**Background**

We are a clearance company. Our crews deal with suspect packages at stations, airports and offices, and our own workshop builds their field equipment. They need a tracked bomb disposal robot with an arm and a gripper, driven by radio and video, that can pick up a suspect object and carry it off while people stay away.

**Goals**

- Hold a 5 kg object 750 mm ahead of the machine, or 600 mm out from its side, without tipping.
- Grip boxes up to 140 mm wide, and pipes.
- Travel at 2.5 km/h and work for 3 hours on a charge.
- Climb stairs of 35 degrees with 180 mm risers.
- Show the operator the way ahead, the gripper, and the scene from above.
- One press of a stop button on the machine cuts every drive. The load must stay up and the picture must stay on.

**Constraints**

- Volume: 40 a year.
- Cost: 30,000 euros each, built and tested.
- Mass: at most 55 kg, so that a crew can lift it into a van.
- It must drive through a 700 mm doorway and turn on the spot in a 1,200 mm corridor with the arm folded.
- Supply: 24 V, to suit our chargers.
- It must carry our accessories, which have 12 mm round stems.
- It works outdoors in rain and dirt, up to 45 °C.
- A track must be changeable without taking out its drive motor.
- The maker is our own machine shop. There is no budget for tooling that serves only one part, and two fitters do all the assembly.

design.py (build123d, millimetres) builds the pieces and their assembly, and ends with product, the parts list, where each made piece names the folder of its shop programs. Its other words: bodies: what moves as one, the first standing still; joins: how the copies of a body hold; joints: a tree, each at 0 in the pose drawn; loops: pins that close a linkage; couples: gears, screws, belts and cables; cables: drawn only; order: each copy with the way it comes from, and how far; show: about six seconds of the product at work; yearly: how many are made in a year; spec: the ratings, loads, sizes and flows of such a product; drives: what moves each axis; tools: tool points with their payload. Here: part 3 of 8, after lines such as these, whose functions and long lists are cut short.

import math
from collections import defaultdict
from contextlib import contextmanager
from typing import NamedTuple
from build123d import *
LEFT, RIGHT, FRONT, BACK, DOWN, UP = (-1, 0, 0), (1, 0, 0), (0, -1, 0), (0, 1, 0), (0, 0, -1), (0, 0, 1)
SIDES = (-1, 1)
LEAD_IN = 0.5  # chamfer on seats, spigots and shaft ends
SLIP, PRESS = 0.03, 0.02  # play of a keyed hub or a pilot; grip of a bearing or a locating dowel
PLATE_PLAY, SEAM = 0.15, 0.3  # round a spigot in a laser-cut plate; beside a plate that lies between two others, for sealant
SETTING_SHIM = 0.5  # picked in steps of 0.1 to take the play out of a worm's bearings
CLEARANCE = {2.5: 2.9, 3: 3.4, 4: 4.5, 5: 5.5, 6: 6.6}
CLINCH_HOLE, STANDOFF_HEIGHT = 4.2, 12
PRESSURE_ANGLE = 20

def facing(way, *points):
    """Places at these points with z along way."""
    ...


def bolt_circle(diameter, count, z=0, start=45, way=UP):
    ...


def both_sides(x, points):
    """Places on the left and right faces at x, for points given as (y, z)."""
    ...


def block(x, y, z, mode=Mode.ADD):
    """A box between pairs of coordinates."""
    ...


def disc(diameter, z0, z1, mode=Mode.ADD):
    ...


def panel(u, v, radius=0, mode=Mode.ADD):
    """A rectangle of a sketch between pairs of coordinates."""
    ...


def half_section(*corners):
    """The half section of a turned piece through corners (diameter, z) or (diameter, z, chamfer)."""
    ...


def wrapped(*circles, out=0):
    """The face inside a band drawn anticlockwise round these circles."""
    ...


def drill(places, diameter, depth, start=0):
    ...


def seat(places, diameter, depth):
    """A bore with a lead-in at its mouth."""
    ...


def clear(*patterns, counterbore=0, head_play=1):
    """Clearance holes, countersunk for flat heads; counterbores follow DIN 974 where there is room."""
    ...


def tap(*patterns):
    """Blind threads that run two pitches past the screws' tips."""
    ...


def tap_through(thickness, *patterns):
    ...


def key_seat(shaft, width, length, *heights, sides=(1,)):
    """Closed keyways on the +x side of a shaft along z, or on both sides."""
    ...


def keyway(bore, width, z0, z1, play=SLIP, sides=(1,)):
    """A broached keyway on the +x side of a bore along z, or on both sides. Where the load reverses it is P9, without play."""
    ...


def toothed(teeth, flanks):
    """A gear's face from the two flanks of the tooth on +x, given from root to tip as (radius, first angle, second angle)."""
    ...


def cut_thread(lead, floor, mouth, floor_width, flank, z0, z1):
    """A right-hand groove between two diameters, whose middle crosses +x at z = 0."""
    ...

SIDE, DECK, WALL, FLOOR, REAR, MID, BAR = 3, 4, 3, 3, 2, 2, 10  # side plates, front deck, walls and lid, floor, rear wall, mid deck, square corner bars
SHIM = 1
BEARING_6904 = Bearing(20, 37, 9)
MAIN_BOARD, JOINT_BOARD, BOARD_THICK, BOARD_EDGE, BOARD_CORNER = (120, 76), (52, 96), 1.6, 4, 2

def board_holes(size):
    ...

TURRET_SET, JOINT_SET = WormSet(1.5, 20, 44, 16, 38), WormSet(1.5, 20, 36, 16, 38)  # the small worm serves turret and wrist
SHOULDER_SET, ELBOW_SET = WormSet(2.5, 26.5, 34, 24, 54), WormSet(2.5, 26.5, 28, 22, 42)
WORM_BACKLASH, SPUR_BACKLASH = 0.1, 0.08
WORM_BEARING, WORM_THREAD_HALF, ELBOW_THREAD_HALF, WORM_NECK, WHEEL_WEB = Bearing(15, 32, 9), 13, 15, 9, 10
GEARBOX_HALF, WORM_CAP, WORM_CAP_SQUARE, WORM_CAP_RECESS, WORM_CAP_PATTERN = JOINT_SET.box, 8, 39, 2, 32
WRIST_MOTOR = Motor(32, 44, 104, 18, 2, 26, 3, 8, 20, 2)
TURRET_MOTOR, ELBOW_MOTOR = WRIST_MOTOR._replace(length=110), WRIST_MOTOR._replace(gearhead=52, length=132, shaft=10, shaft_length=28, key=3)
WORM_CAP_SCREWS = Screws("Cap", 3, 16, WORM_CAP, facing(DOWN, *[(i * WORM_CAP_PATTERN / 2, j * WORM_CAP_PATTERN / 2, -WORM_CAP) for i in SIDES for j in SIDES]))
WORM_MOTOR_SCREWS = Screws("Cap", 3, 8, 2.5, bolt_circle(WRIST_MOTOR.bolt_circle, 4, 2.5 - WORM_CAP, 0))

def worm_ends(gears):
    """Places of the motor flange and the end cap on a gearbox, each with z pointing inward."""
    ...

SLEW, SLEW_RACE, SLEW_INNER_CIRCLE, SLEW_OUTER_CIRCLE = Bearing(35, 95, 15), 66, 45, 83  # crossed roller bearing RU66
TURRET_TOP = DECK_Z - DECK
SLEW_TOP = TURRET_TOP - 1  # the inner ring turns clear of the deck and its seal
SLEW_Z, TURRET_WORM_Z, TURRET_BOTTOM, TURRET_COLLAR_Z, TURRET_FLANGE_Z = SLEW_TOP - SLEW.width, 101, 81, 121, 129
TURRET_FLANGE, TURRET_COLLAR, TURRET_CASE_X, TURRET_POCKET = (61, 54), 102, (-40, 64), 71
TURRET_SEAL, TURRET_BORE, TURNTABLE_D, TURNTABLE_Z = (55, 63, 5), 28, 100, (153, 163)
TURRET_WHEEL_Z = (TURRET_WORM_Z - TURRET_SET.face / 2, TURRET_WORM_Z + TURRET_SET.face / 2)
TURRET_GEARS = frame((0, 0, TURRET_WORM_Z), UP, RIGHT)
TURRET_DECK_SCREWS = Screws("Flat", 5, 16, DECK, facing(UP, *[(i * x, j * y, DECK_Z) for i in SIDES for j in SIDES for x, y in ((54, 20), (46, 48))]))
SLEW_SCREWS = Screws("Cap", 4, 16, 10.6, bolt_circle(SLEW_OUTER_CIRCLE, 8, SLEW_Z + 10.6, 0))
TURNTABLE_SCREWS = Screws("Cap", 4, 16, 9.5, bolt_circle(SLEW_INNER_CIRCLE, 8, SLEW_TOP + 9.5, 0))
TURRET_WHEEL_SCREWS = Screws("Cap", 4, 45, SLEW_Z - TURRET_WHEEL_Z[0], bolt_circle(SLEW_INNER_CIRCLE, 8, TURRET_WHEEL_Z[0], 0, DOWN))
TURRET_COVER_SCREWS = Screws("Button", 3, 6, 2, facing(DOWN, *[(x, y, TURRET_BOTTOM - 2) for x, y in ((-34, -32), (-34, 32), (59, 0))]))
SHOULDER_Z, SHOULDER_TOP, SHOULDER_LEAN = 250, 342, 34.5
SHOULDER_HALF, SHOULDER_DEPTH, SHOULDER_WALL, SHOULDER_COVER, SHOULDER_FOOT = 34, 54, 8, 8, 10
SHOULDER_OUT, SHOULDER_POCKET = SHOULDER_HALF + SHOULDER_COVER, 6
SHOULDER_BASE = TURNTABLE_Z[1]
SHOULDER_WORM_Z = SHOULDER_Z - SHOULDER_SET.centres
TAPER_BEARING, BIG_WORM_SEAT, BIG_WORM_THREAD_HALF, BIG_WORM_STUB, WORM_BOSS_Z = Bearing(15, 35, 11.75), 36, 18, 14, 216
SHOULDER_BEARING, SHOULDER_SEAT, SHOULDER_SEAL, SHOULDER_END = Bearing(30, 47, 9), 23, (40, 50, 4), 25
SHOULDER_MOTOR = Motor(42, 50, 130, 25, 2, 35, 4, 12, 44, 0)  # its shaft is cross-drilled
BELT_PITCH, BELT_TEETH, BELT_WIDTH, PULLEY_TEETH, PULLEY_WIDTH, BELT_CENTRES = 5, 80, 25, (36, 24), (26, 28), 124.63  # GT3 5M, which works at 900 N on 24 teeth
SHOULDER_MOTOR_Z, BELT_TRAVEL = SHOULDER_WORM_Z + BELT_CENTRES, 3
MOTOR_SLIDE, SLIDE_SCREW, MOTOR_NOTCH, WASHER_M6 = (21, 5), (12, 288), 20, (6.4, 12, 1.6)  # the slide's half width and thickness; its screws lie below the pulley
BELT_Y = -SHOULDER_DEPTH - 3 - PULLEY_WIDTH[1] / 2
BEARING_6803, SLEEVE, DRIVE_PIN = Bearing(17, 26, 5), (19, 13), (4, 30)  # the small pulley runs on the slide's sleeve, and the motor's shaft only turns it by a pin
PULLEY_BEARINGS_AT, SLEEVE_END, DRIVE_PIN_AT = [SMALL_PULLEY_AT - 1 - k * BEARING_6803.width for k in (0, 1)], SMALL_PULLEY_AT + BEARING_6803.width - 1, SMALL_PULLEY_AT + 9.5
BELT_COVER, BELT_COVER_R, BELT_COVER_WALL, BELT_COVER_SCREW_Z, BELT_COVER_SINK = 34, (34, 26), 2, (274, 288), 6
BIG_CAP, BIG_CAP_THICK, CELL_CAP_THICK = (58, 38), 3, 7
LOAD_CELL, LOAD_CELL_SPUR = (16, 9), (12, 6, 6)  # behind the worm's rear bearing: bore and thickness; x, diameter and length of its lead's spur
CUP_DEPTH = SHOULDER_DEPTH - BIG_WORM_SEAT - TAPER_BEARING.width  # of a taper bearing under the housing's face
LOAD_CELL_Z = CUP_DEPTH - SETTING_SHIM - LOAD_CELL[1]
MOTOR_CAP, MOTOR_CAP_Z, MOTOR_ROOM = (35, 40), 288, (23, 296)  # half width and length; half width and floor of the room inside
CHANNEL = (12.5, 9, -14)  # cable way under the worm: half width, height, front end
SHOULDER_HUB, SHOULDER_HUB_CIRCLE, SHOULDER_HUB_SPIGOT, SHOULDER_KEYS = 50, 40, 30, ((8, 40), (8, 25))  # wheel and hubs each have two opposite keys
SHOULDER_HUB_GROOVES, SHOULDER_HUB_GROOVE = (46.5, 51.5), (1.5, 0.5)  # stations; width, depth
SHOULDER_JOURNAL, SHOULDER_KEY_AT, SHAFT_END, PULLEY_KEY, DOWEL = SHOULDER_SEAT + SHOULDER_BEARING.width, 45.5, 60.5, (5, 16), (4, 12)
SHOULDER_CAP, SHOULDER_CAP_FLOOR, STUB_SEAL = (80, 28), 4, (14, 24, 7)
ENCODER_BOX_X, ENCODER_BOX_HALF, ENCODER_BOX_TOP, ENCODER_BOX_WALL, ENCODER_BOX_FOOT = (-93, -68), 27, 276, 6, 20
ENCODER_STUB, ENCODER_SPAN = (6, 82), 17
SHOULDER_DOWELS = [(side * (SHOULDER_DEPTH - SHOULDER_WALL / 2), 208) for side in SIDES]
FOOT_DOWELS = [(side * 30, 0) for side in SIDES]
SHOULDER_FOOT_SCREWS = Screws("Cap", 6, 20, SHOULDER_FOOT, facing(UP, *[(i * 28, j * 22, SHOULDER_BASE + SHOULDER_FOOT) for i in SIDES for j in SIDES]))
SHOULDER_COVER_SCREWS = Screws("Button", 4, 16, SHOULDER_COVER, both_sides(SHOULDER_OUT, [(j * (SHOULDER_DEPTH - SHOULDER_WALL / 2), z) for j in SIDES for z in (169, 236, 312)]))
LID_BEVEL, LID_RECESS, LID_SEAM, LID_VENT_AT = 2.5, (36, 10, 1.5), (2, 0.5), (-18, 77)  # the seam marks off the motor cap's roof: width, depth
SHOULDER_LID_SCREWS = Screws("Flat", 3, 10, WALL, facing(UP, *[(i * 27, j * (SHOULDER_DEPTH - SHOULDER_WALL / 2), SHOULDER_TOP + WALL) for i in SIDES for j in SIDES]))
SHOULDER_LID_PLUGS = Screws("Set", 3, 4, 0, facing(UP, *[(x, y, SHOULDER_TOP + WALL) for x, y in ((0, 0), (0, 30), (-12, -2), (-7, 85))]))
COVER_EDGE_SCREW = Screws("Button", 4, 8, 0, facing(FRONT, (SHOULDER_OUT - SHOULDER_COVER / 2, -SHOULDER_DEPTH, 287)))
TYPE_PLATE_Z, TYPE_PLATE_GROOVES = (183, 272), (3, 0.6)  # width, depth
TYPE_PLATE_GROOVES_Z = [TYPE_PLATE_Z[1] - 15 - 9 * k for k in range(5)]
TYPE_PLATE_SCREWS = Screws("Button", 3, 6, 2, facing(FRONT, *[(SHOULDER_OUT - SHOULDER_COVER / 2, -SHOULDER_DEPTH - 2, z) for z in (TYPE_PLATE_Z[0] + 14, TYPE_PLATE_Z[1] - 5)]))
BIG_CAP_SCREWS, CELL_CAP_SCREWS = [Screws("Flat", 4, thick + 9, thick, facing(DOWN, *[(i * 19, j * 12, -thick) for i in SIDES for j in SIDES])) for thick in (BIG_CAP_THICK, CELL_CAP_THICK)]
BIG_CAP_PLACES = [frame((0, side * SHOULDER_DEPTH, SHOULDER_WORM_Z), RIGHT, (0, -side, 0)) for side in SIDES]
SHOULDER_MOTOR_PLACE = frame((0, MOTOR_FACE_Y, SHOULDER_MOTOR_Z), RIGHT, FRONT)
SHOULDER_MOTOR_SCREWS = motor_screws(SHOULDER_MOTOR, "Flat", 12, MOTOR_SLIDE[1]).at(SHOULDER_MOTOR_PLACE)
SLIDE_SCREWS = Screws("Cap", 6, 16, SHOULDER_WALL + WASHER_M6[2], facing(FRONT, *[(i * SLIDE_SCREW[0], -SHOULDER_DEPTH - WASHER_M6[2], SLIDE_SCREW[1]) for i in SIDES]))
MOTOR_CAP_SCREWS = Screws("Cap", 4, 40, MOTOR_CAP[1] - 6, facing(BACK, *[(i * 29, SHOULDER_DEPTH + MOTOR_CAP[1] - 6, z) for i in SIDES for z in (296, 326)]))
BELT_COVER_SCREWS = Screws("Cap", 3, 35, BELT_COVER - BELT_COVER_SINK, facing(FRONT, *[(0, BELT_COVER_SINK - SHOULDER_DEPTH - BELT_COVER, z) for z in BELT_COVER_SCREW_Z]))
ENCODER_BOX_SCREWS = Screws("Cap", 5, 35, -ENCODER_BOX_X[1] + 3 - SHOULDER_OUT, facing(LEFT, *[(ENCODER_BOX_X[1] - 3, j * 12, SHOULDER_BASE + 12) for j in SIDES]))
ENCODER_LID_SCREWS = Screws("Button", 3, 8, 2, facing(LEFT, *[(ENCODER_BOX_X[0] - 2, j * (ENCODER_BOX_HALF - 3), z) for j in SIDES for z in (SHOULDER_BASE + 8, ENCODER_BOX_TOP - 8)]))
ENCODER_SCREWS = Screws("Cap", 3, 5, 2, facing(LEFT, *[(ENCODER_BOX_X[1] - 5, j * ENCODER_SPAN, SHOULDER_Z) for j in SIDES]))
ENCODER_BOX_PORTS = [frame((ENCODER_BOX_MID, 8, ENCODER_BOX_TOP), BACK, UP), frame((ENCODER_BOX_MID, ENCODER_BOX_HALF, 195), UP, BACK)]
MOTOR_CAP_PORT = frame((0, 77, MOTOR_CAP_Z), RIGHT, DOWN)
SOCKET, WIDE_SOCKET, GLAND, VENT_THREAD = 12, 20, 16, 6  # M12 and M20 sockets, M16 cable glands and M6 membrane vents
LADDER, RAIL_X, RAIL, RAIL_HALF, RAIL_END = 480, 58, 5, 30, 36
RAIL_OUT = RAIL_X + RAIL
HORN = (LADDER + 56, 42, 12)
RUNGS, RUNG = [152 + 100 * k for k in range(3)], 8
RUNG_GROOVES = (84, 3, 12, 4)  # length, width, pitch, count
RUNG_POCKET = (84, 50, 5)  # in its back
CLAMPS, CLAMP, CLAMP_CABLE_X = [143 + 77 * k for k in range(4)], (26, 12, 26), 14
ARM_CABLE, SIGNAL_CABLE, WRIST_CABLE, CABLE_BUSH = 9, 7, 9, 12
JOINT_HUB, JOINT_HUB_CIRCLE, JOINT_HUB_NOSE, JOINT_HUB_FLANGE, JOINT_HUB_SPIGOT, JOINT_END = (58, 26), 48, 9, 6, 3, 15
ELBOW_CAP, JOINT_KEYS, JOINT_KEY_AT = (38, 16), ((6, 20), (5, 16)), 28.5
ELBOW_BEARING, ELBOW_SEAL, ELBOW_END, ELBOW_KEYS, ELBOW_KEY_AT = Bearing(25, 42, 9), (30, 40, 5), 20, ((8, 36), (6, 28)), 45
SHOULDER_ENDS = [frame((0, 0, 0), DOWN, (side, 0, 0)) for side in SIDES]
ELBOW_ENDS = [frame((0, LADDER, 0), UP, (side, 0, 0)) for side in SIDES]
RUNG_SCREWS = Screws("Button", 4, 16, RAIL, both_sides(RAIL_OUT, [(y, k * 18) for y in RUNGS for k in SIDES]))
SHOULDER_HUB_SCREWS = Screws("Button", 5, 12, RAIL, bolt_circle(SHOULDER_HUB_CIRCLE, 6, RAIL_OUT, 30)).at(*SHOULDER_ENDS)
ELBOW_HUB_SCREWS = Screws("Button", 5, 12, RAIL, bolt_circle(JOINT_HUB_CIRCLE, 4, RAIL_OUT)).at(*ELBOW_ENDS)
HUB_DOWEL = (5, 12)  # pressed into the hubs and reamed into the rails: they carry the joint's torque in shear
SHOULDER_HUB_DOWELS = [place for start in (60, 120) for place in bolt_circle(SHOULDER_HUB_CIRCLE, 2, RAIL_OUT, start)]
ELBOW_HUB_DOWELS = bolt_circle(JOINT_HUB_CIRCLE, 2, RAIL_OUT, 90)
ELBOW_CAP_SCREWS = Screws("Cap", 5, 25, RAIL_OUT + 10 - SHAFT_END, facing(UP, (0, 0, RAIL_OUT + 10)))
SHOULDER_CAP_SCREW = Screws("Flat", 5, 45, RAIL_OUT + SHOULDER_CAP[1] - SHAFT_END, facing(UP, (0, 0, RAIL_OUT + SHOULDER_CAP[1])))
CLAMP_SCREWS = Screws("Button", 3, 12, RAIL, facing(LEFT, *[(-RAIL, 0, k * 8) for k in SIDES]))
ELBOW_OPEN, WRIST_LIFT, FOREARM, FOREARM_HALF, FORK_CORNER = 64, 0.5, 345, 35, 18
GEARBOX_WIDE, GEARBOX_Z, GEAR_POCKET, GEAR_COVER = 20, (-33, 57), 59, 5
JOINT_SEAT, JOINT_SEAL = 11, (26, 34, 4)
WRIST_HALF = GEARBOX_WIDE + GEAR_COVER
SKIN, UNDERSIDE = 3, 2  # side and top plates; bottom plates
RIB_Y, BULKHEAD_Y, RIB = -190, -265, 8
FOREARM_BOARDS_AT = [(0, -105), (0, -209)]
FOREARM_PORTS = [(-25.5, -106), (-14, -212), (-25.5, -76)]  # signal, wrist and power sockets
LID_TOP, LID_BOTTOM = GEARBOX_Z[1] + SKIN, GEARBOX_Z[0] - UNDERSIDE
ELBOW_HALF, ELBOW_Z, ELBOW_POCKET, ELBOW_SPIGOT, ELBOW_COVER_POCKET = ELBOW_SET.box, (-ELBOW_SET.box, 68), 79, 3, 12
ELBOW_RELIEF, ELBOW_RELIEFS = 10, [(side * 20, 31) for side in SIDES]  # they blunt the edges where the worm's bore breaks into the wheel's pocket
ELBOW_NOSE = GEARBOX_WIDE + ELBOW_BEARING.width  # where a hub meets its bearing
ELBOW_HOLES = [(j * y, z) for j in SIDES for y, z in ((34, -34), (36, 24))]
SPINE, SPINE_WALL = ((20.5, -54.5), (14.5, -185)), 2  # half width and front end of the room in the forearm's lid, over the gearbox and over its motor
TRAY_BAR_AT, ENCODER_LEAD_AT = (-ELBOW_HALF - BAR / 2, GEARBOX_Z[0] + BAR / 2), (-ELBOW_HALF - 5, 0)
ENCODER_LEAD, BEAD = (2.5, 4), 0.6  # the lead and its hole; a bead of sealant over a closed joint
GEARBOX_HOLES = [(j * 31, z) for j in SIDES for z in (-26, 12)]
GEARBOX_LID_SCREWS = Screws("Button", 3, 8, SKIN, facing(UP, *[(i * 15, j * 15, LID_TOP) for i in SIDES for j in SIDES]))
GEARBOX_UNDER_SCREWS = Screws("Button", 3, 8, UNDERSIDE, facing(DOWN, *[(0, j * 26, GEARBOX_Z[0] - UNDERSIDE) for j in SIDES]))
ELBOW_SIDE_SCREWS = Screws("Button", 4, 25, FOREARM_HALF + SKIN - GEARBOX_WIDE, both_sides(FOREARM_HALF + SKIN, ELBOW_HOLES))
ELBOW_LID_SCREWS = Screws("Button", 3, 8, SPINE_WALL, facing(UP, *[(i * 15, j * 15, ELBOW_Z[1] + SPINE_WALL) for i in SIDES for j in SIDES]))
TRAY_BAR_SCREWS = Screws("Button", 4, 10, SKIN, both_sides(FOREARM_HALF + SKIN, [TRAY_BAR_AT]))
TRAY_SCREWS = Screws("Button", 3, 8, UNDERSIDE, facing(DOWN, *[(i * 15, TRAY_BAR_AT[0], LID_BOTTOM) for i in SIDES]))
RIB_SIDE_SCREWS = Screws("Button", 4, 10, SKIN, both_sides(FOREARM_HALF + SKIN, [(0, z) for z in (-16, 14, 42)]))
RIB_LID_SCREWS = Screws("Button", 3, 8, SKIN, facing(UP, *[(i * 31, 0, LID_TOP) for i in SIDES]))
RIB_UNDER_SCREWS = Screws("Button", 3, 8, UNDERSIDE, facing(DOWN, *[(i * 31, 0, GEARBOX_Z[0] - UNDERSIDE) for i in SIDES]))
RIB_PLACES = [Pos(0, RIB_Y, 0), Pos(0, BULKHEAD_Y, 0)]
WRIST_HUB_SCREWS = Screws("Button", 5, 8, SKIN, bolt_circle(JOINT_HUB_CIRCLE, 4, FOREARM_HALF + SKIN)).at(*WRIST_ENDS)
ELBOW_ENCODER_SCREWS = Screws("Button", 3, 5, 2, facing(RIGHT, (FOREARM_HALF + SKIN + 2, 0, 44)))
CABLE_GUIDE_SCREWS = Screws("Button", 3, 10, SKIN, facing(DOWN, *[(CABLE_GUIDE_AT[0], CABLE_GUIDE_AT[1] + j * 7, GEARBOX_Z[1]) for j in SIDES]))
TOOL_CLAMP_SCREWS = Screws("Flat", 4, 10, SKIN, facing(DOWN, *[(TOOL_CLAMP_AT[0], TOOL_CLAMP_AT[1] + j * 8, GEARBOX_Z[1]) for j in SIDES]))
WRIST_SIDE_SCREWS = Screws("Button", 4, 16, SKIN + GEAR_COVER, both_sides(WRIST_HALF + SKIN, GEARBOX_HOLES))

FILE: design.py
# ======================================================================== pieces: worm drives
def worm_thread(gears, half):
    cut_thread(gears.lead, gears.worm - 2.5 * gears.module, gears.worm + 2 * gears.module + 0.4, gears.groove_floor, PRESSURE_ANGLE, -half, half)


def wheel_section(gears, z):
    """What the worm leaves of its wheel at this height, as the two roll together."""
    pitch, reach = gears.wheel / 2, gears.worm / 2 + 1.25 * gears.module
    root = gears.centres - math.sqrt(reach**2 - z**2)
    tip = pitch + gears.module + (gears.outside / 2 - pitch - gears.module) * (2 * z / gears.face) ** 2

    def flank(r, side):
        angles = []
        for turn in [math.acos(root / r) * k / 30 for k in range(-30, 31)]:
            off = gears.centres - r * math.cos(turn)
            groove = (gears.lead - WORM_BACKLASH) / 4 + (math.hypot(off, z) - gears.worm / 2) * math.tan(math.radians(PRESSURE_ANGLE))
            angles.append(turn + (gears.lead * math.atan2(z, off) / math.tau + side * groove - r * math.sin(turn)) / pitch)
        return min(angles) if side > 0 else max(angles)

    return Pos(0, 0, z) * toothed(gears.teeth, [(r, flank(r, -1), flank(r, 1)) for r in [root + (tip - root) * k / 5 for k in range(6)]])


def worm_wheel(gears, bore):
    """The throated rim, which wraps the worm and touches it along lines; a tooth lies on +x in its middle plane."""
    loft([wheel_section(gears, gears.face * k / 6) for k in range(-3, 4)])
    disc(bore, -gears.face, gears.face, Mode.SUBTRACT)


def keyed_wheel(gears, rim, hub, half, bore, key, sides=(1,)):
    """A worm wheel whose rim stands on a web; the gear maker bores and keyways its hub to order."""
    worm_wheel(gears, rim)
    disc(rim + 1, -WHEEL_WEB / 2, WHEEL_WEB / 2)
    revolve(half_section((0, -half), (hub, -half, LEAD_IN), (hub, half, LEAD_IN), (0, half)), Axis.Z)
    seat(facing(UP, (0, 0, half)) + facing(DOWN, (0, 0, -half)), bore + SLIP, half)
    keyway(bore, key, -half, half, 0, sides)


def keyed_shaft(bearing, shoulder, stub, end, keys, key_at, sides=(1,)):
    """A joint's shaft, with a key for the wheel in its middle and one for a hub on each end."""
    journal, stub_d = bearing.journal, stub - SLIP
    revolve(half_section((0, -end), (stub_d, -end, LEAD_IN), (stub_d, -shoulder), (journal, -shoulder, LEAD_IN), (journal, shoulder, LEAD_IN), (stub_d, shoulder), (stub_d, end, LEAD_IN), (0, end)), Axis.Z)
    key_seat(bearing.bore, *keys[0], 0, sides=sides)
    key_seat(stub, *keys[1], -key_at, key_at, sides=sides)


def worm_bore(gears, at):
    """The through bore for a worm's bearings, and the threads for its flange and cap."""
    ends = [at * end for end in worm_ends(gears)]
    seat([end * Rot(180, 0, 0) for end in ends], WORM_BEARING.seat, gears.box)
    tap(WORM_CAP_SCREWS.at(*ends))


def motor_worm(gears, half, motor):
    """The motor's keyed shaft enters its lower end."""
    tip, neck, collar, journal = gears.worm + 2 * gears.module, math.floor(gears.worm - 2.5 * gears.module), 19, WORM_BEARING.journal
    run_out, end = half + WORM_NECK, gears.box + WORM_CAP_RECESS
    shoulder = end - WORM_BEARING.width
    with BuildPart() as worm:
        revolve(half_section((0, -half), (tip, -half, gears.module), (tip, half, gears.module), (0, half)), Axis.Z)
        worm_thread(gears, half)
        for side in SIDES:
            revolve(half_section((0, side * half), (neck, side * half), (neck, side * run_out), (collar, side * run_out), (collar, side * shoulder), (journal, side * shoulder),
                                 (journal, side * end, LEAD_IN), (0, side * end)), Axis.Z)
        seat(facing(DOWN, (0, 0, -end)), motor.shaft + SLIP, motor.shaft_length - 4)
        keyway(motor.shaft, motor.key, -end, motor.shaft_length - WORM_CAP - end)
    return worm.part


def make_small_worm():
    return motor_worm(JOINT_SET, WORM_THREAD_HALF, WRIST_MOTOR)


def make_elbow_worm():
    return motor_worm(ELBOW_SET, ELBOW_THREAD_HALF, ELBOW_MOTOR)


def worm_cap(recess):
    """The bearing stands out of the gearbox and centres the cap; z = 0 lies on the gearbox."""
    with BuildSketch() as square:
        RectangleRounded(WORM_CAP_SQUARE, WORM_CAP_SQUARE, 3)
    extrude(square.sketch, amount=-WORM_CAP)
    seat([Location()], WORM_BEARING.outside + SLIP, recess)
    drill([Location()], 26, recess + 1)
    clear(WORM_CAP_SCREWS)


def make_worm_end_cap():
    with BuildPart() as cap:
        worm_cap(WORM_CAP_RECESS + SETTING_SHIM)
    return cap.part


def make_motor_flange():
    with BuildPart() as flange:
        worm_cap(WORM_CAP_RECESS)
        seat(facing(DOWN, (0, 0, -WORM_CAP)), WRIST_MOTOR.pilot + SLIP, WORM_CAP)
        clear(WORM_MOTOR_SCREWS, counterbore=WORM_CAP, head_play=0.5)  # DIN 74 form K, which leaves a wall of 1 to the pilot's bore
    return flange.part


def make_gear_frame():
    """Gearbox of the wrist: the wheel turns about x, and the worm lies above it."""
    with BuildPart() as box:
        block((-GEARBOX_WIDE, GEARBOX_WIDE), (-GEARBOX_HALF, GEARBOX_HALF), GEARBOX_Z)
        seat(both_sides(GEARBOX_WIDE, [(0, 0)]), GEAR_POCKET, GEARBOX_WIDE)
        worm_bore(JOINT_SET, Location())
        tap(WRIST_SIDE_SCREWS, GEARBOX_LID_SCREWS, GEARBOX_UNDER_SCREWS)
    return box.part


def make_gear_cover():
    """Carries an output bearing and its seal."""
    outer = facing(RIGHT, (WRIST_HALF, 0, 0))
    with BuildPart() as cover:
        block((GEARBOX_WIDE, WRIST_HALF), (-GEARBOX_HALF, GEARBOX_HALF), GEARBOX_Z)
        spigot = half_section((0, JOINT_SEAT), (GEAR_POCKET - SLIP, JOINT_SEAT, LEAD_IN), (GEAR_POCKET - SLIP, GEARBOX_WIDE), (0, GEARBOX_WIDE))
        revolve(JOINT_SET.wheel_place() * spigot, Axis.X)
        seat(facing(LEFT, (JOINT_SEAT, 0, 0)), BEARING_6904.seat, BEARING_6904.width)
        seat(outer, JOINT_SEAL[1], GEAR_COVER)
        drill(facing(RIGHT, *[(WRIST_HALF, y, z) for y, z in GEARBOX_HOLES]), CLEARANCE[4], GEAR_COVER)
    return cover.part


def make_joint_wheel():
    with BuildPart() as wheel:
        keyed_wheel(JOINT_SET, 42, 32, JOINT_SEAT - SHIM, BEARING_6904.bore, JOINT_KEYS[0][0])
    return wheel.part


def make_wrist_shaft():
    with BuildPart() as shaft:
        keyed_shaft(BEARING_6904, GEARBOX_WIDE, JOINT_END, FOREARM_HALF + SKIN - 0.5, JOINT_KEYS, JOINT_KEY_AT)
    return shaft.part


def joint_hub(bore, key, nose, reach, dowels=()):
    """Keyed to a joint's shaft and bolted to a plate; its nose stands on z = 0 and runs in the seal."""
    outside, face = JOINT_HUB[0], reach + JOINT_HUB_FLANGE
    end = face + JOINT_HUB_SPIGOT
    with BuildPart() as hub:
        revolve(half_section((bore, 0, LEAD_IN), (nose, 0, LEAD_IN), (nose, reach), (outside, reach, LEAD_IN), (outside, face, LEAD_IN), (nose, face), (nose, end, LEAD_IN), (bore, end, LEAD_IN)), Axis.Z)
        keyway(bore, key, 0, end, play=0)
        drill(bolt_circle(JOINT_HUB_CIRCLE, 4, face), 5, JOINT_HUB_FLANGE)
        for place in dowels:
            drill([Pos(0, 0, face - RAIL_OUT) * place], HUB_DOWEL[0] - PRESS, JOINT_HUB_FLANGE)
    return hub.part


def make_joint_hub():
    return joint_hub(JOINT_END, JOINT_KEYS[1][0], JOINT_HUB[1], JOINT_HUB_NOSE)


def make_elbow_frame():
    """Gearbox of the elbow, laid out like the wrist's."""
    with BuildPart() as box:
        block((-GEARBOX_WIDE, GEARBOX_WIDE), (-ELBOW_HALF, ELBOW_HALF), ELBOW_Z)
        seat(both_sides(GEARBOX_WIDE, [(0, 0)]), ELBOW_POCKET, GEARBOX_WIDE)
        drill(facing(RIGHT, *[(GEARBOX_WIDE, *at) for at in ELBOW_RELIEFS]), ELBOW_RELIEF, 2 * GEARBOX_WIDE)
        worm_bore(ELBOW_SET, Location())
        tap(ELBOW_SIDE_SCREWS, ELBOW_LID_SCREWS)
    return box.part


def make_elbow_cover():
    """Carries an output bearing and its seal, and fills the forearm's width beside the gearbox."""
    rim, (low, top), inner = ELBOW_HALF - SKIN, (ELBOW_Z[0] + SKIN, GEARBOX_Z[1] - SKIN), GEARBOX_WIDE - ELBOW_SPIGOT
    with BuildPart() as cover:
        block((GEARBOX_WIDE, FOREARM_HALF), (-ELBOW_HALF, ELBOW_HALF), (ELBOW_Z[0], GEARBOX_Z[1]))
        spigot = half_section((0, inner), (ELBOW_POCKET - SLIP, inner, LEAD_IN), (ELBOW_POCKET - SLIP, GEARBOX_WIDE), (0, GEARBOX_WIDE))
        revolve(ELBOW_SET.wheel_place() * spigot, Axis.X)
        with BuildSketch(Plane.YZ.offset(FOREARM_HALF)) as pockets:
            panel((-rim, rim), (2, top))
            panel((-rim, rim), (low, -2))
            Circle(ELBOW_BEARING.outside / 2 + 3.5, mode=Mode.SUBTRACT)
            with Locations(*ELBOW_HOLES):
                Rectangle(12, 12, mode=Mode.SUBTRACT)
            fillet([corner for corner in pockets.vertices() if abs(corner.X) > rim - 0.1 or abs(corner.Y) < 2.1 or corner.Y < low + 0.1], 4.1)
        extrude(amount=-ELBOW_COVER_POCKET, mode=Mode.SUBTRACT)
        seat(facing(LEFT, (inner, 0, 0)), ELBOW_BEARING.seat, ELBOW_NOSE - inner)
        seat(facing(RIGHT, (FOREARM_HALF, 0, 0)), ELBOW_SEAL[1], FOREARM_HALF - ELBOW_NOSE)
        clear(ELBOW_SIDE_SCREWS)
    return cover.part


def make_elbow_wheel():
    with BuildPart() as wheel:
        keyed_wheel(ELBOW_SET, 52, 38, GEARBOX_WIDE - SHIM, ELBOW_BEARING.bore, ELBOW_KEYS[0][0])
    return wheel.part


def make_elbow_shaft():
    """Its journal ends inside the bearings, so that the hubs clamp inner rings, shims and wheel."""
    with BuildPart() as shaft:
        keyed_shaft(ELBOW_BEARING, ELBOW_NOSE - 0.5, ELBOW_END, SHAFT_END, ELBOW_KEYS, ELBOW_KEY_AT)
        tap(ELBOW_CAP_SCREWS.at(Location(), Rot(180, 0, 0)))
    return shaft.part


def make_elbow_hub():
    """The right one also carries the encoder's rotor."""
    return joint_hub(ELBOW_END, ELBOW_KEYS[1][0], ELBOW_SEAL[0], RAIL_X - JOINT_HUB_FLANGE - ELBOW_NOSE, ELBOW_HUB_DOWELS)


def tube(outside, bore, length):
    with BuildPart() as sleeve:
        revolve(half_section((bore, 0, LEAD_IN), (outside, 0, LEAD_IN), (outside, length, LEAD_IN), (bore, length, LEAD_IN)), Axis.Z)
    return sleeve.part

# ======================================================================== pieces: turret; the origin lies on the floor under its axis
def make_turret_housing():
    """Hangs under the front deck and carries the slewing bearing and the worm."""
    with BuildPart() as housing:
        with BuildSketch(Plane.XY.offset(TURRET_FLANGE_Z)):
            panel((-TURRET_FLANGE[0], TURRET_CASE_X[1]), (-TURRET_FLANGE[1], TURRET_FLANGE[1]), 10)
        extrude(amount=TURRET_TOP - TURRET_FLANGE_Z)
        with BuildSketch(Plane.XY.offset(TURRET_COLLAR_Z)) as collar:
            Circle(TURRET_COLLAR / 2)
            panel(TURRET_CASE_X, (-GEARBOX_HALF, GEARBOX_HALF))
            fillet([corner for corner in collar.vertices() if math.hypot(corner.X, corner.Y) < TURRET_COLLAR / 2 + 0.1], 10.5)
        extrude(amount=TURRET_FLANGE_Z - TURRET_COLLAR_Z)
        block(TURRET_CASE_X, (-GEARBOX_HALF, GEARBOX_HALF), (TURRET_BOTTOM, TURRET_COLLAR_Z))
        seat(facing(UP, (0, 0, TURRET_TOP)), SLEW.outside, TURRET_TOP - SLEW_Z)
        disc(TURRET_POCKET, TURRET_BOTTOM, SLEW_Z, Mode.SUBTRACT)
        worm_bore(TURRET_SET, TURRET_GEARS)
        tap(SLEW_SCREWS, TURRET_DECK_SCREWS, TURRET_COVER_SCREWS)
    return housing.part


def make_turret_cover():
    """Keeps the grease in; the shoulder's cables pass through its middle."""
    with BuildPart() as cover:
        with BuildSketch(Plane.XY.offset(TURRET_BOTTOM)):
            panel(TURRET_CASE_X, (-GEARBOX_HALF, GEARBOX_HALF), 2)
            Circle(SLEW.bore / 2, mode=Mode.SUBTRACT)
        extrude(amount=-TURRET_COVER_SCREWS.grip)
        clear(TURRET_COVER_SCREWS)
    return cover.part


def make_turret_wheel():
    with BuildPart() as wheel:
        worm_wheel(TURRET_SET, SLEW.bore)
        seat(facing(UP, (0, 0, TURRET_SET.face / 2)), SLEW.bore, TURRET_SET.face)
        drill(bolt_circle(SLEW_INNER_CIRCLE, 8, TURRET_SET.face / 2, 0), CLEARANCE[4], TURRET_SET.face)
    return wheel.part


def make_wheel_carrier():
    """Centres the worm wheel under the slewing bearing."""
    spigot, low = SLEW.bore - SLIP, TURRET_WHEEL_Z[1]
    with BuildPart() as carrier:
        revolve(half_section((TURRET_BORE, low - 5, LEAD_IN), (spigot, low - 5, LEAD_IN), (spigot, low), (TURRET_SEAL[0], low, LEAD_IN), (TURRET_SEAL[0], SLEW_Z, LEAD_IN), (spigot, SLEW_Z),
                             (spigot, SLEW_Z + 5, LEAD_IN), (TURRET_BORE, SLEW_Z + 5, LEAD_IN)), Axis.Z)
        clear(TURRET_WHEEL_SCREWS)
    return carrier.part


def make_turntable():
    spigot, (low, top) = SLEW.bore - SLIP, TURNTABLE_Z
    with BuildPart() as table:
        revolve(half_section((TURRET_BORE, SLEW_TOP - 5, LEAD_IN), (spigot, SLEW_TOP - 5, LEAD_IN), (spigot, SLEW_TOP), (TURRET_SEAL[0], SLEW_TOP, LEAD_IN), (TURRET_SEAL[0], low),
                             (TURNTABLE_D, low, LEAD_IN), (TURNTABLE_D, top, LEAD_IN), (TURRET_BORE, top, 2)), Axis.Z)
        clear(TURNTABLE_SCREWS, counterbore=top - low)
        tap_through(top - low, SHOULDER_FOOT_SCREWS)
        drill(facing(UP, *[(x, y, top) for x, y in FOOT_DOWELS]), DOWEL[0] - PRESS, top - low)
    return table.part


# ======================================================================== pieces: shoulder, in the turret's coordinates
def make_shoulder_frame():
    """A U between the two covers, with the worm across its foot and the motor across its top."""
    inner, foot = SHOULDER_DEPTH - SHOULDER_WALL, SHOULDER_BASE + SHOULDER_FOOT
    with BuildPart() as housing:
        with BuildSketch(Plane.YZ) as room:
            panel((-BIG_WORM_SEAT, BIG_WORM_SEAT), (foot, SHOULDER_Z), 8.5)
            panel((-inner, inner), (WORM_BOSS_Z, SHOULDER_TOP + 10), 8.5)
            with Locations((0, SHOULDER_Z)):
                Circle(SHOULDER_SET.outside / 2 + 1.5)
        block((-SHOULDER_HALF, SHOULDER_HALF), (-SHOULDER_DEPTH, SHOULDER_DEPTH), (SHOULDER_BASE, SHOULDER_TOP))
        extrude(room.sketch, amount=SHOULDER_HALF, both=True, mode=Mode.SUBTRACT)
        seat([place * Rot(180, 0, 0) for place in BIG_CAP_PLACES], TAPER_BEARING.outside, SHOULDER_DEPTH)
        with BuildSketch(Plane.XZ.offset(SHOULDER_DEPTH)):
            add(wrapped((0, SHOULDER_MOTOR_Z - BELT_TRAVEL / 2, MOTOR_NOTCH / 2), (0, SHOULDER_TOP, MOTOR_NOTCH / 2)))
            with Locations(*[(side * SLIDE_SCREW[0], SLIDE_SCREW[1]) for side in SIDES]):
                SlotCenterToCenter(BELT_TRAVEL, CLEARANCE[SLIDE_SCREWS.size], rotation=90)
        extrude(amount=-SHOULDER_WALL, mode=Mode.SUBTRACT)
        motor_room(inner, SHOULDER_DEPTH)
        with BuildSketch(Plane.XY.offset(SHOULDER_BASE)):
            panel((-CHANNEL[0], CHANNEL[0]), (CHANNEL[2], SHOULDER_DEPTH + 10), 6)
        extrude(amount=CHANNEL[1], mode=Mode.SUBTRACT)
        clear(SHOULDER_FOOT_SCREWS)
        drill(facing(DOWN, *[(x, y, SHOULDER_BASE) for x, y in FOOT_DOWELS]), DOWEL[0] + SLIP, SHOULDER_FOOT)
        drill(both_sides(SHOULDER_HALF, SHOULDER_DOWELS), DOWEL[0] - PRESS, DOWEL[1] / 2 + 3)
        tap(SHOULDER_COVER_SCREWS, SHOULDER_LID_SCREWS, BIG_CAP_SCREWS.at(BIG_CAP_PLACES[0]), CELL_CAP_SCREWS.at(BIG_CAP_PLACES[1]))
        tap_through(SHOULDER_WALL, MOTOR_CAP_SCREWS, BELT_COVER_SCREWS)
    return housing.part


def make_motor_slide():
    """Carries the shoulder motor, whose face lies on z = 0, and takes the belt's pull on its sleeve. It is lifted from above to tension the belt."""
    (half, thick), (neck, bore), journal, shoulder = MOTOR_SLIDE, SLEEVE, BEARING_6803.bore - PRESS, PULLEY_BEARINGS_AT[1]
    to_motor = SHOULDER_MOTOR_PLACE.inverse()
    with BuildPart() as slide:
        with BuildSketch():
            panel((-half, half), (SLIDE_SCREW[1] - 9 - SHOULDER_MOTOR_Z, half), 6)
        extrude(amount=thick)
        revolve(half_section((0, thick), (neck, thick), (neck, shoulder), (journal, shoulder), (journal, SLEEVE_END, LEAD_IN), (0, SLEEVE_END)), Axis.Z)
        disc(bore, 0, SLEEVE_END, Mode.SUBTRACT)
        seat(facing(DOWN, (0, 0, 0)), SHOULDER_MOTOR.pilot + SLIP, SHOULDER_MOTOR.pilot_height + 0.2)
        clear(SHOULDER_MOTOR_SCREWS.at(to_motor))
        tap_through(thick, SLIDE_SCREWS.at(to_motor))
    return slide.part


def motor_room(y0, y1):
    with BuildSketch(Plane.XZ.offset(-y0)) as room:
        panel((-MOTOR_ROOM[0], MOTOR_ROOM[0]), (MOTOR_ROOM[1], SHOULDER_TOP + 10), 8)
    extrude(room.sketch, amount=y1 - y0, dir=BACK, mode=Mode.SUBTRACT)


def shoulder_cover():
    """The right-hand form of a side cover, with the seats of an output bearing and its seal."""
    block((SHOULDER_HALF, SHOULDER_OUT), (-SHOULDER_DEPTH, SHOULDER_DEPTH), (SHOULDER_BASE, SHOULDER_TOP))
    with BuildSketch(Plane.YZ.offset(SHOULDER_HALF)) as pockets:
        panel((-40, 44), (SHOULDER_Z + 32, SHOULDER_TOP - 6), 6)
        panel((-44, 44), (SHOULDER_BASE + 20, SHOULDER_Z - 32), 6)
    extrude(pockets.sketch, amount=SHOULDER_POCKET, mode=Mode.SUBTRACT)
    with BuildSketch(Plane.YZ.offset(SHOULDER_SEAT)) as boss:
        with Locations((0, SHOULDER_Z)):
            Circle(SHOULDER_BEARING.outside / 2 + 5)
    extrude(boss.sketch, amount=SHOULDER_HALF - SHOULDER_SEAT)
    seat(facing(LEFT, (SHOULDER_SEAT, 0, SHOULDER_Z)), SHOULDER_BEARING.seat, SHOULDER_BEARING.width)
    seat(facing(RIGHT, (SHOULDER_OUT, 0, SHOULDER_Z)), SHOULDER_SEAL[1], SHOULDER_SEAL[2])
    drill(facing(RIGHT, (SHOULDER_OUT, 0, SHOULDER_Z)), SHOULDER_BEARING.outside - 4, SHOULDER_OUT - SHOULDER_SEAT)
    drill(facing(RIGHT, *[(SHOULDER_OUT, y, z) for y, z in SHOULDER_DOWELS]), DOWEL[0] + SLIP, SHOULDER_COVER)
    clear(SHOULDER_COVER_SCREWS)


def make_right_shoulder_cover():
    with BuildPart() as cover:
        shoulder_cover()
        tap(TYPE_PLATE_SCREWS, COVER_EDGE_SCREW)
    return cover.part


def make_left_shoulder_cover():
    with BuildPart() as cover:
        shoulder_cover()
        mirror(about=Plane.YZ, mode=Mode.REPLACE)
        tap_through(SHOULDER_COVER, ENCODER_BOX_SCREWS)
    return cover.part


def make_type_plate():
    """Its inner edge follows the belt cover."""
    (low, top), (width, depth) = TYPE_PLATE_Z, TYPE_PLATE_GROOVES
    outer, face = SHOULDER_OUT - 0.5, -SHOULDER_DEPTH - TYPE_PLATE_SCREWS.grip
    with BuildPart() as plate:
        with BuildSketch(Plane.XZ.offset(SHOULDER_DEPTH)) as outline:
            Polygon((BELT_COVER_R[0] + 1, low), (outer, low), (outer, top), (BELT_COVER_R[1] + 5, top), align=None)
            fillet(outline.vertices(), 1)
        extrude(amount=TYPE_PLATE_SCREWS.grip)
        for z in TYPE_PLATE_GROOVES_Z:
            block((0, outer), (face, face + depth), (z - width / 2, z + width / 2), Mode.SUBTRACT)
        clear(TYPE_PLATE_SCREWS)
    return plate.part


def make_shoulder_lid():
    (width, length, depth), top = LID_RECESS, SHOULDER_TOP + WALL
    with BuildPart() as lid:
        block((-SHOULDER_OUT, SHOULDER_OUT), (-SHOULDER_DEPTH, SHOULDER_DEPTH), (SHOULDER_TOP, top))
        chamfer(lid.faces().sort_by(Axis.Z)[-1].edges().filter_by(Axis.Y), LID_BEVEL)
        block((-MOTOR_CAP[0], MOTOR_CAP[0]), (SHOULDER_DEPTH, SHOULDER_DEPTH + MOTOR_CAP[1]), (SHOULDER_TOP, top))
        with BuildSketch(Plane.XY.offset(top)):
            panel((-width / 2, width / 2), (-SHOULDER_DEPTH - length, length - SHOULDER_DEPTH), 3.1)
        extrude(amount=-depth, mode=Mode.SUBTRACT)
        block((-MOTOR_CAP[0], MOTOR_CAP[0]), (SHOULDER_DEPTH, SHOULDER_DEPTH + LID_SEAM[0]), (top - LID_SEAM[1], top), Mode.SUBTRACT)
        drill(facing(UP, (*LID_VENT_AT, top)), VENT_THREAD, WALL)
        clear(SHOULDER_LID_SCREWS)
        tap_through(WALL, SHOULDER_LID_PLUGS)
    return lid.part


def make_motor_cap():
    """Covers the brake and encoder at the tail of the shoulder motor."""
    back = SHOULDER_DEPTH + MOTOR_CAP[1]
    with BuildPart() as cap:
        block((-MOTOR_CAP[0], MOTOR_CAP[0]), (SHOULDER_DEPTH, back), (MOTOR_CAP_Z, SHOULDER_TOP))
        motor_room(SHOULDER_DEPTH, back - WALL)
        drill([MOTOR_CAP_PORT], GLAND, MOTOR_ROOM[1] - MOTOR_CAP_Z)
        clear(MOTOR_CAP_SCREWS, counterbore=6)
    return cap.part


def make_belt_cover():
    circles = [(0, z, radius) for z, radius in zip((SHOULDER_WORM_Z, SHOULDER_MOTOR_Z), BELT_COVER_R)]
    wall = Plane.XZ.offset(SHOULDER_DEPTH)
    with BuildPart() as cover:
        with BuildSketch(wall):
            add(wrapped(*circles))
        extrude(amount=BELT_COVER)
        chamfer(cover.faces().sort_by(Axis.Y)[0].edges(), 1)
        with BuildSketch(wall):
            add(wrapped(*circles, out=-BELT_COVER_WALL))
            add(wrapped(*[(0, z, 5) for z in BELT_COVER_SCREW_Z]), mode=Mode.SUBTRACT)
        extrude(amount=BELT_COVER - BELT_COVER_WALL, mode=Mode.SUBTRACT)
        clear(BELT_COVER_SCREWS, counterbore=BELT_COVER_SINK)
    return cover.part


def make_shoulder_worm():
    """The pulley sits on its lower end."""
    tip, collar, journal, half = SHOULDER_SET.worm + 2 * SHOULDER_SET.module, 20, TAPER_BEARING.journal, BIG_WORM_THREAD_HALF
    end, stub = BIG_WORM_SEAT + TAPER_BEARING.width - 0.75, BELT_Y - PULLEY_WIDTH[0] / 2
    with BuildPart() as worm:
        revolve(half_section((0, -half), (tip, -half, 2), (tip, half, 2), (0, half)), Axis.Z)
        worm_thread(SHOULDER_SET, half)
        revolve(half_section((0, stub), (BIG_WORM_STUB, stub, LEAD_IN), (BIG_WORM_STUB, -end), (journal, -end, 0.3), (journal, -BIG_WORM_SEAT), (collar, -BIG_WORM_SEAT, LEAD_IN),
                             (collar, BIG_WORM_SEAT, LEAD_IN), (journal, BIG_WORM_SEAT), (journal, end, LEAD_IN), (0, end)), Axis.Z)
        key_seat(BIG_WORM_STUB, *PULLEY_KEY, BELT_Y)
    return worm.part


def big_cap(screws):
    """Takes the thrust of one of the worm's taper bearings; z = 0 lies on the housing."""
    with BuildSketch() as flange:
        Circle(BIG_CAP[0] / 2)
        Rectangle(*BIG_CAP, mode=Mode.INTERSECT)
    extrude(flange.sketch, amount=-screws.grip)
    clear(screws)


def make_load_cell_cap():
    """The load cell stands out of the housing and centres it."""
    x, spur, _ = LOAD_CELL_SPUR
    with BuildPart() as cap:
        big_cap(CELL_CAP_SCREWS)
        seat([Location()], TAPER_BEARING.outside, -LOAD_CELL_Z)
        drill(facing(DOWN, (x, 0, -CELL_CAP_THICK)), spur + 0.1, CELL_CAP_THICK + LOAD_CELL_Z)
    return cap.part


def make_sealed_worm_cap():
    outside, spigot = facing(DOWN, (0, 0, -BIG_CAP_THICK)), TAPER_BEARING.outside - SLIP
    with BuildPart() as cap:
        big_cap(BIG_CAP_SCREWS)
        revolve(half_section((0, 0), (spigot, 0), (spigot, CUP_DEPTH, LEAD_IN), (28, CUP_DEPTH), (28, CUP_DEPTH - 1), (0, CUP_DEPTH - 1)), Axis.Z)
        seat(outside, STUB_SEAL[1], STUB_SEAL[2])
        drill(outside, BIG_WORM_STUB + 6, 10)
    return cap.part


def make_shoulder_wheel():
    with BuildPart() as wheel:
        keyed_wheel(SHOULDER_SET, 67, 45, SHOULDER_SEAT - SHIM, SHOULDER_BEARING.bore, SHOULDER_KEYS[0][0], SIDES)
    return wheel.part


def make_shoulder_shaft():
    """z points to the right; the stub on the left turns the encoder."""
    stub, stub_end = ENCODER_STUB
    with BuildPart() as shaft:
        keyed_shaft(SHOULDER_BEARING, SHOULDER_JOURNAL, SHOULDER_END, SHAFT_END, SHOULDER_KEYS, SHOULDER_KEY_AT, SIDES)
        revolve(half_section((0, -stub_end), (stub, -stub_end, LEAD_IN), (stub, -SHAFT_END), (0, -SHAFT_END)), Axis.Z)
        tap(SHOULDER_CAP_SCREW)
    return shaft.part


def make_shoulder_hub():
    """z is the distance from the middle of the shaft; its nose touches only the bearing's inner ring."""
    ring, nose, flange, end = SHOULDER_BEARING.bore + 5, SHOULDER_SEAL[0], SHOULDER_OUT + 1, RAIL_X + JOINT_HUB_SPIGOT
    with BuildPart() as hub:
        revolve(half_section((SHOULDER_END, SHOULDER_JOURNAL, LEAD_IN), (ring, SHOULDER_JOURNAL), (ring, SHOULDER_JOURNAL + 1), (nose, SHOULDER_JOURNAL + 1, LEAD_IN), (nose, flange), (SHOULDER_HUB, flange, 1),
                             (SHOULDER_HUB, RAIL_X, LEAD_IN), (SHOULDER_HUB_SPIGOT, RAIL_X), (SHOULDER_HUB_SPIGOT, end, LEAD_IN), (SHOULDER_END, end, LEAD_IN)), Axis.Z)
        width, floor = SHOULDER_HUB_GROOVE[0], SHOULDER_HUB - 2 * SHOULDER_HUB_GROOVE[1]
        for z in SHOULDER_HUB_GROOVES:
            revolve(half_section((floor, z), (SHOULDER_HUB, z), (SHOULDER_HUB, z + width), (floor, z + width)), Axis.Z, mode=Mode.SUBTRACT)
        keyway(SHOULDER_END, SHOULDER_KEYS[1][0], SHOULDER_JOURNAL, end, 0, SIDES)
        tap(SHOULDER_HUB_SCREWS.on(1).at(SHOULDER_ENDS[1].inverse()))
        drill(SHOULDER_HUB_DOWELS, HUB_DOWEL[0] - PRESS, HUB_DOWEL[1] + 3, RAIL)
    return hub.part


def make_shoulder_cap():
    """Covers the right hub's screws, and keeps that hub on the shaft."""
    outside, top = SHOULDER_CAP[0], RAIL_OUT + SHOULDER_CAP[1]
    with BuildPart() as cap:
        revolve(half_section((outside - 2 * WALL, RAIL_OUT, LEAD_IN), (outside, RAIL_OUT, LEAD_IN), (outside, top, 1.5), (CLEARANCE[5], top), (CLEARANCE[5], top - SHOULDER_CAP_FLOOR),
                             (outside - 2 * WALL, top - SHOULDER_CAP_FLOOR)), Axis.Z)
        clear(SHOULDER_CAP_SCREW)
    return cap.part


def make_cap_spacer():
    """Between the shaft's end and the shoulder cap, so that the screw doesn't dish the cap."""
    return tube(12, CLEARANCE[5], RAIL_OUT + SHOULDER_CAP[1] - SHOULDER_CAP_FLOOR - SHAFT_END)


def make_encoder_box():
    """Stands beside the left rail, with the shoulder's encoder and the signal socket."""
    left, right = ENCODER_BOX_X
    inner = ENCODER_BOX_HALF - ENCODER_BOX_WALL
    with BuildPart() as box:
        block(ENCODER_BOX_X, (-ENCODER_BOX_HALF, ENCODER_BOX_HALF), (SHOULDER_BASE, ENCODER_BOX_TOP))
        block((right, -SHOULDER_OUT), (-ENCODER_BOX_HALF, ENCODER_BOX_HALF), (SHOULDER_BASE, SHOULDER_BASE + ENCODER_BOX_FOOT))
        with BuildSketch(Plane.YZ.offset(left)):
            panel((-inner, inner), (SHOULDER_BASE + ENCODER_BOX_WALL, ENCODER_BOX_TOP - ENCODER_BOX_WALL), 6)
        extrude(amount=right - left - WALL, mode=Mode.SUBTRACT)
        drill(facing(RIGHT, (right, 0, SHOULDER_Z)), ENCODER_STUB[0] + 2, WALL)
        for port, thread in zip(ENCODER_BOX_PORTS, (SOCKET, GLAND)):
            drill([port], thread, ENCODER_BOX_WALL + 2)
        clear(ENCODER_BOX_SCREWS)
        tap(ENCODER_LID_SCREWS)
        tap_through(WALL, ENCODER_SCREWS)
    return box.part


def make_encoder_lid():
    with BuildPart() as lid:
        with BuildSketch(Plane.YZ.offset(ENCODER_BOX_X[0])):
            panel((-ENCODER_BOX_HALF, ENCODER_BOX_HALF), (SHOULDER_BASE, ENCODER_BOX_TOP), 1)
        extrude(amount=-ENCODER_LID_SCREWS.grip)
        clear(ENCODER_LID_SCREWS)
    return lid.part


# ======================================================================== pieces: ladder link
def make_rail():
    with BuildPart() as rail:
        with BuildSketch(Plane.YZ.offset(RAIL_X)):
            panel((0, LADDER), (-RAIL_HALF, RAIL_HALF))
            Circle(RAIL_END)
            add(wrapped((LADDER, 0, RAIL_END), HORN))
            Circle(SHOULDER_HUB_SPIGOT / 2 + PLATE_PLAY, mode=Mode.SUBTRACT)
            with Locations((LADDER, 0)):
                Circle(ELBOW_SEAL[0] / 2 + PLATE_PLAY, mode=Mode.SUBTRACT)
        extrude(amount=RAIL)
        clear(RUNG_SCREWS, SHOULDER_HUB_SCREWS, ELBOW_HUB_SCREWS, CLAMP_SCREWS.at(*[Pos(RAIL_OUT, y, 0) for y in CLAMPS]))
        drill([SHOULDER_ENDS[1] * place for place in SHOULDER_HUB_DOWELS] + [ELBOW_ENDS[1] * place for place in ELBOW_HUB_DOWELS], HUB_DOWEL[0] + SLIP, RAIL)
    return rail.part


def make_rung():
    length, width, pitch, count = RUNG_GROOVES
    with BuildPart() as rung:
        Box(2 * RAIL_X, RUNG, 2 * RAIL_HALF)
        with BuildSketch(Plane.XZ.offset(RUNG / 2)):
            with GridLocations(1, pitch, 1, count):
                SlotOverall(length, width)
        extrude(amount=-1.5, mode=Mode.SUBTRACT)
        with BuildSketch(Plane.XZ.offset(-RUNG / 2)):
            RectangleRounded(*RUNG_POCKET[:2], 6)
        extrude(amount=RUNG_POCKET[2], mode=Mode.SUBTRACT)
        tap(RUNG_SCREWS.at(Pos(0, -RUNGS[0], 0)))
    return rung.part


def make_cable_clamp():
    """Stands on a rail at x = 0; the cable is laid in through its mouth, and a set screw holds it in a slit rubber bush."""
    (reach, thick, height), mouth = CLAMP, ARM_CABLE + 1
    with BuildPart() as clamp:
        with BuildSketch(Plane.XZ):
            panel((0, reach), (-height / 2, height / 2), 1)
            with Locations((CLAMP_CABLE_X, 0)):
                Circle(CABLE_BUSH / 2, mode=Mode.SUBTRACT)
            panel((CLAMP_CABLE_X, reach), (-mouth / 2, mouth / 2), mode=Mode.SUBTRACT)
        extrude(amount=thick / 2, both=True)
        tap(CLAMP_SCREWS)
        drill(facing(UP, (CLAMP_CABLE_X, 0, height / 2)), 5, height / 2)
    return clamp.part


def make_elbow_cap():
    outside, top, spigot = ELBOW_CAP[0], RAIL_OUT + ELBOW_CAP[1], ELBOW_SEAL[0]
    with BuildPart() as cap:
        revolve(half_section((0, RAIL_X + JOINT_HUB_SPIGOT), (spigot, RAIL_X + JOINT_HUB_SPIGOT, LEAD_IN), (spigot, RAIL_OUT), (outside, RAIL_OUT, LEAD_IN), (outside, top, 1.5), (0, top)), Axis.Z)
        clear(ELBOW_CAP_SCREWS, counterbore=ELBOW_CAP[1])
    return cap.part


# ======================================================================== pieces: forearm
def forearm_side(x):
    with BuildSketch(Plane.YZ.offset(x)) as outline:
        panel((-FOREARM - GEARBOX_HALF, ELBOW_HALF), (LID_BOTTOM, LID_TOP))
        fillet(outline.vertices().group_by(Axis.X)[0], FORK_CORNER)
        Polygon((-ELBOW_HALF - 20, LID_BOTTOM), (-ELBOW_HALF, ELBOW_Z[0]), (ELBOW_HALF, ELBOW_Z[0]), (ELBOW_HALF, LID_BOTTOM), align=None)
        Circle(ELBOW_SEAL[0] / 2 + 1, mode=Mode.SUBTRACT)
        with Locations((-FOREARM, 0)):
            Circle(JOINT_HUB[1] / 2 + PLATE_PLAY, mode=Mode.SUBTRACT)
    extrude(outline.sketch, amount=SKIN)
    clear(ELBOW_SIDE_SCREWS, TRAY_BAR_SCREWS, RIB_SIDE_SCREWS.at(*RIB_PLACES), WRIST_HUB_SCREWS)


def make_left_forearm_side():
    with BuildPart() as side:
        forearm_side(-FOREARM_HALF - SKIN)
    return side.part


def make_right_forearm_side():
    """Carries the elbow's encoder, whose lead passes through it."""
    with BuildPart() as side:
        forearm_side(FOREARM_HALF)
        drill(facing(RIGHT, (FOREARM_HALF + SKIN, *ENCODER_LEAD_AT)), ENCODER_LEAD[1], SKIN)
        tap_through(SKIN, ELBOW_ENCODER_SCREWS)
    return side.part


def make_tray_bar():
    """Holds the rear end of the tray."""
    with BuildPart() as bar:
        with Locations((0, *TRAY_BAR_AT)):
            Box(2 * FOREARM_HALF, BAR, BAR)
        tap(TRAY_BAR_SCREWS)
        tap_through(BAR, TRAY_SCREWS)
    return bar.part


FOREARM_ACROSS, FOREARM_FRONT = (SEAM - FOREARM_HALF, FOREARM_HALF - SEAM), BULKHEAD_Y - RIB / 2
FOREARM_STANDOFFS = [(x + u, y + v) for x, y in FOREARM_BOARDS_AT for u, v in board_holes(JOINT_BOARD)]


def spine(out, back):
    """The plan of the ridge over the elbow's worm and motor, so far outside its room."""
    (wide, step), (narrow, nose) = [(half + out, y - out) for half, y in SPINE]
    half = [(narrow, nose), (narrow, step), (wide, step), (wide, back)]
    with BuildSketch() as plan:
        Polygon(*half, *[(-x, y) for x, y in half[::-1]], align=None)
        fillet([corner for corner in plan.vertices() if corner.Y < back - 1 and (abs(corner.X) < wide - 1 and corner.Y > nose + 1) == bool(out)], 3.1 if not out else 5.1)
    return plan.sketch

def make_forearm_lid():
    """Milled from plate, with a ridge over the elbow drive."""
    with BuildPart() as lid:
        block(FOREARM_ACROSS, (FOREARM_FRONT, ELBOW_HALF), (GEARBOX_Z[1], LID_TOP))
        extrude(Pos(0, 0, LID_TOP) * spine(SPINE_WALL, ELBOW_HALF), amount=ELBOW_Z[1] + SPINE_WALL - LID_TOP, dir=UP)
        extrude(Pos(0, 0, GEARBOX_Z[1]) * spine(0, ELBOW_HALF), amount=ELBOW_Z[1] - GEARBOX_Z[1], dir=UP, mode=Mode.SUBTRACT)
        for (x, y), thread in zip(FOREARM_PORTS, (SOCKET, WIDE_SOCKET, SOCKET)):
            drill(facing(UP, (x, y, LID_TOP)), thread + 0.25, SKIN)
        clear(ELBOW_LID_SCREWS, RIB_LID_SCREWS.at(*RIB_PLACES), CABLE_GUIDE_SCREWS, TOOL_CLAMP_SCREWS)
    return lid.part


def make_forearm_tray():
    """The forearm's underside, which carries two joint boards."""
    with BuildPart() as tray:
        block(FOREARM_ACROSS, (FOREARM_FRONT, -ELBOW_HALF - SEAM), (LID_BOTTOM, GEARBOX_Z[0]))
        drill(facing(UP, *[(x, y, GEARBOX_Z[0]) for x, y in FOREARM_STANDOFFS]), CLINCH_HOLE, UNDERSIDE)
        clear(TRAY_SCREWS, RIB_UNDER_SCREWS.at(*RIB_PLACES))
    return tray.part
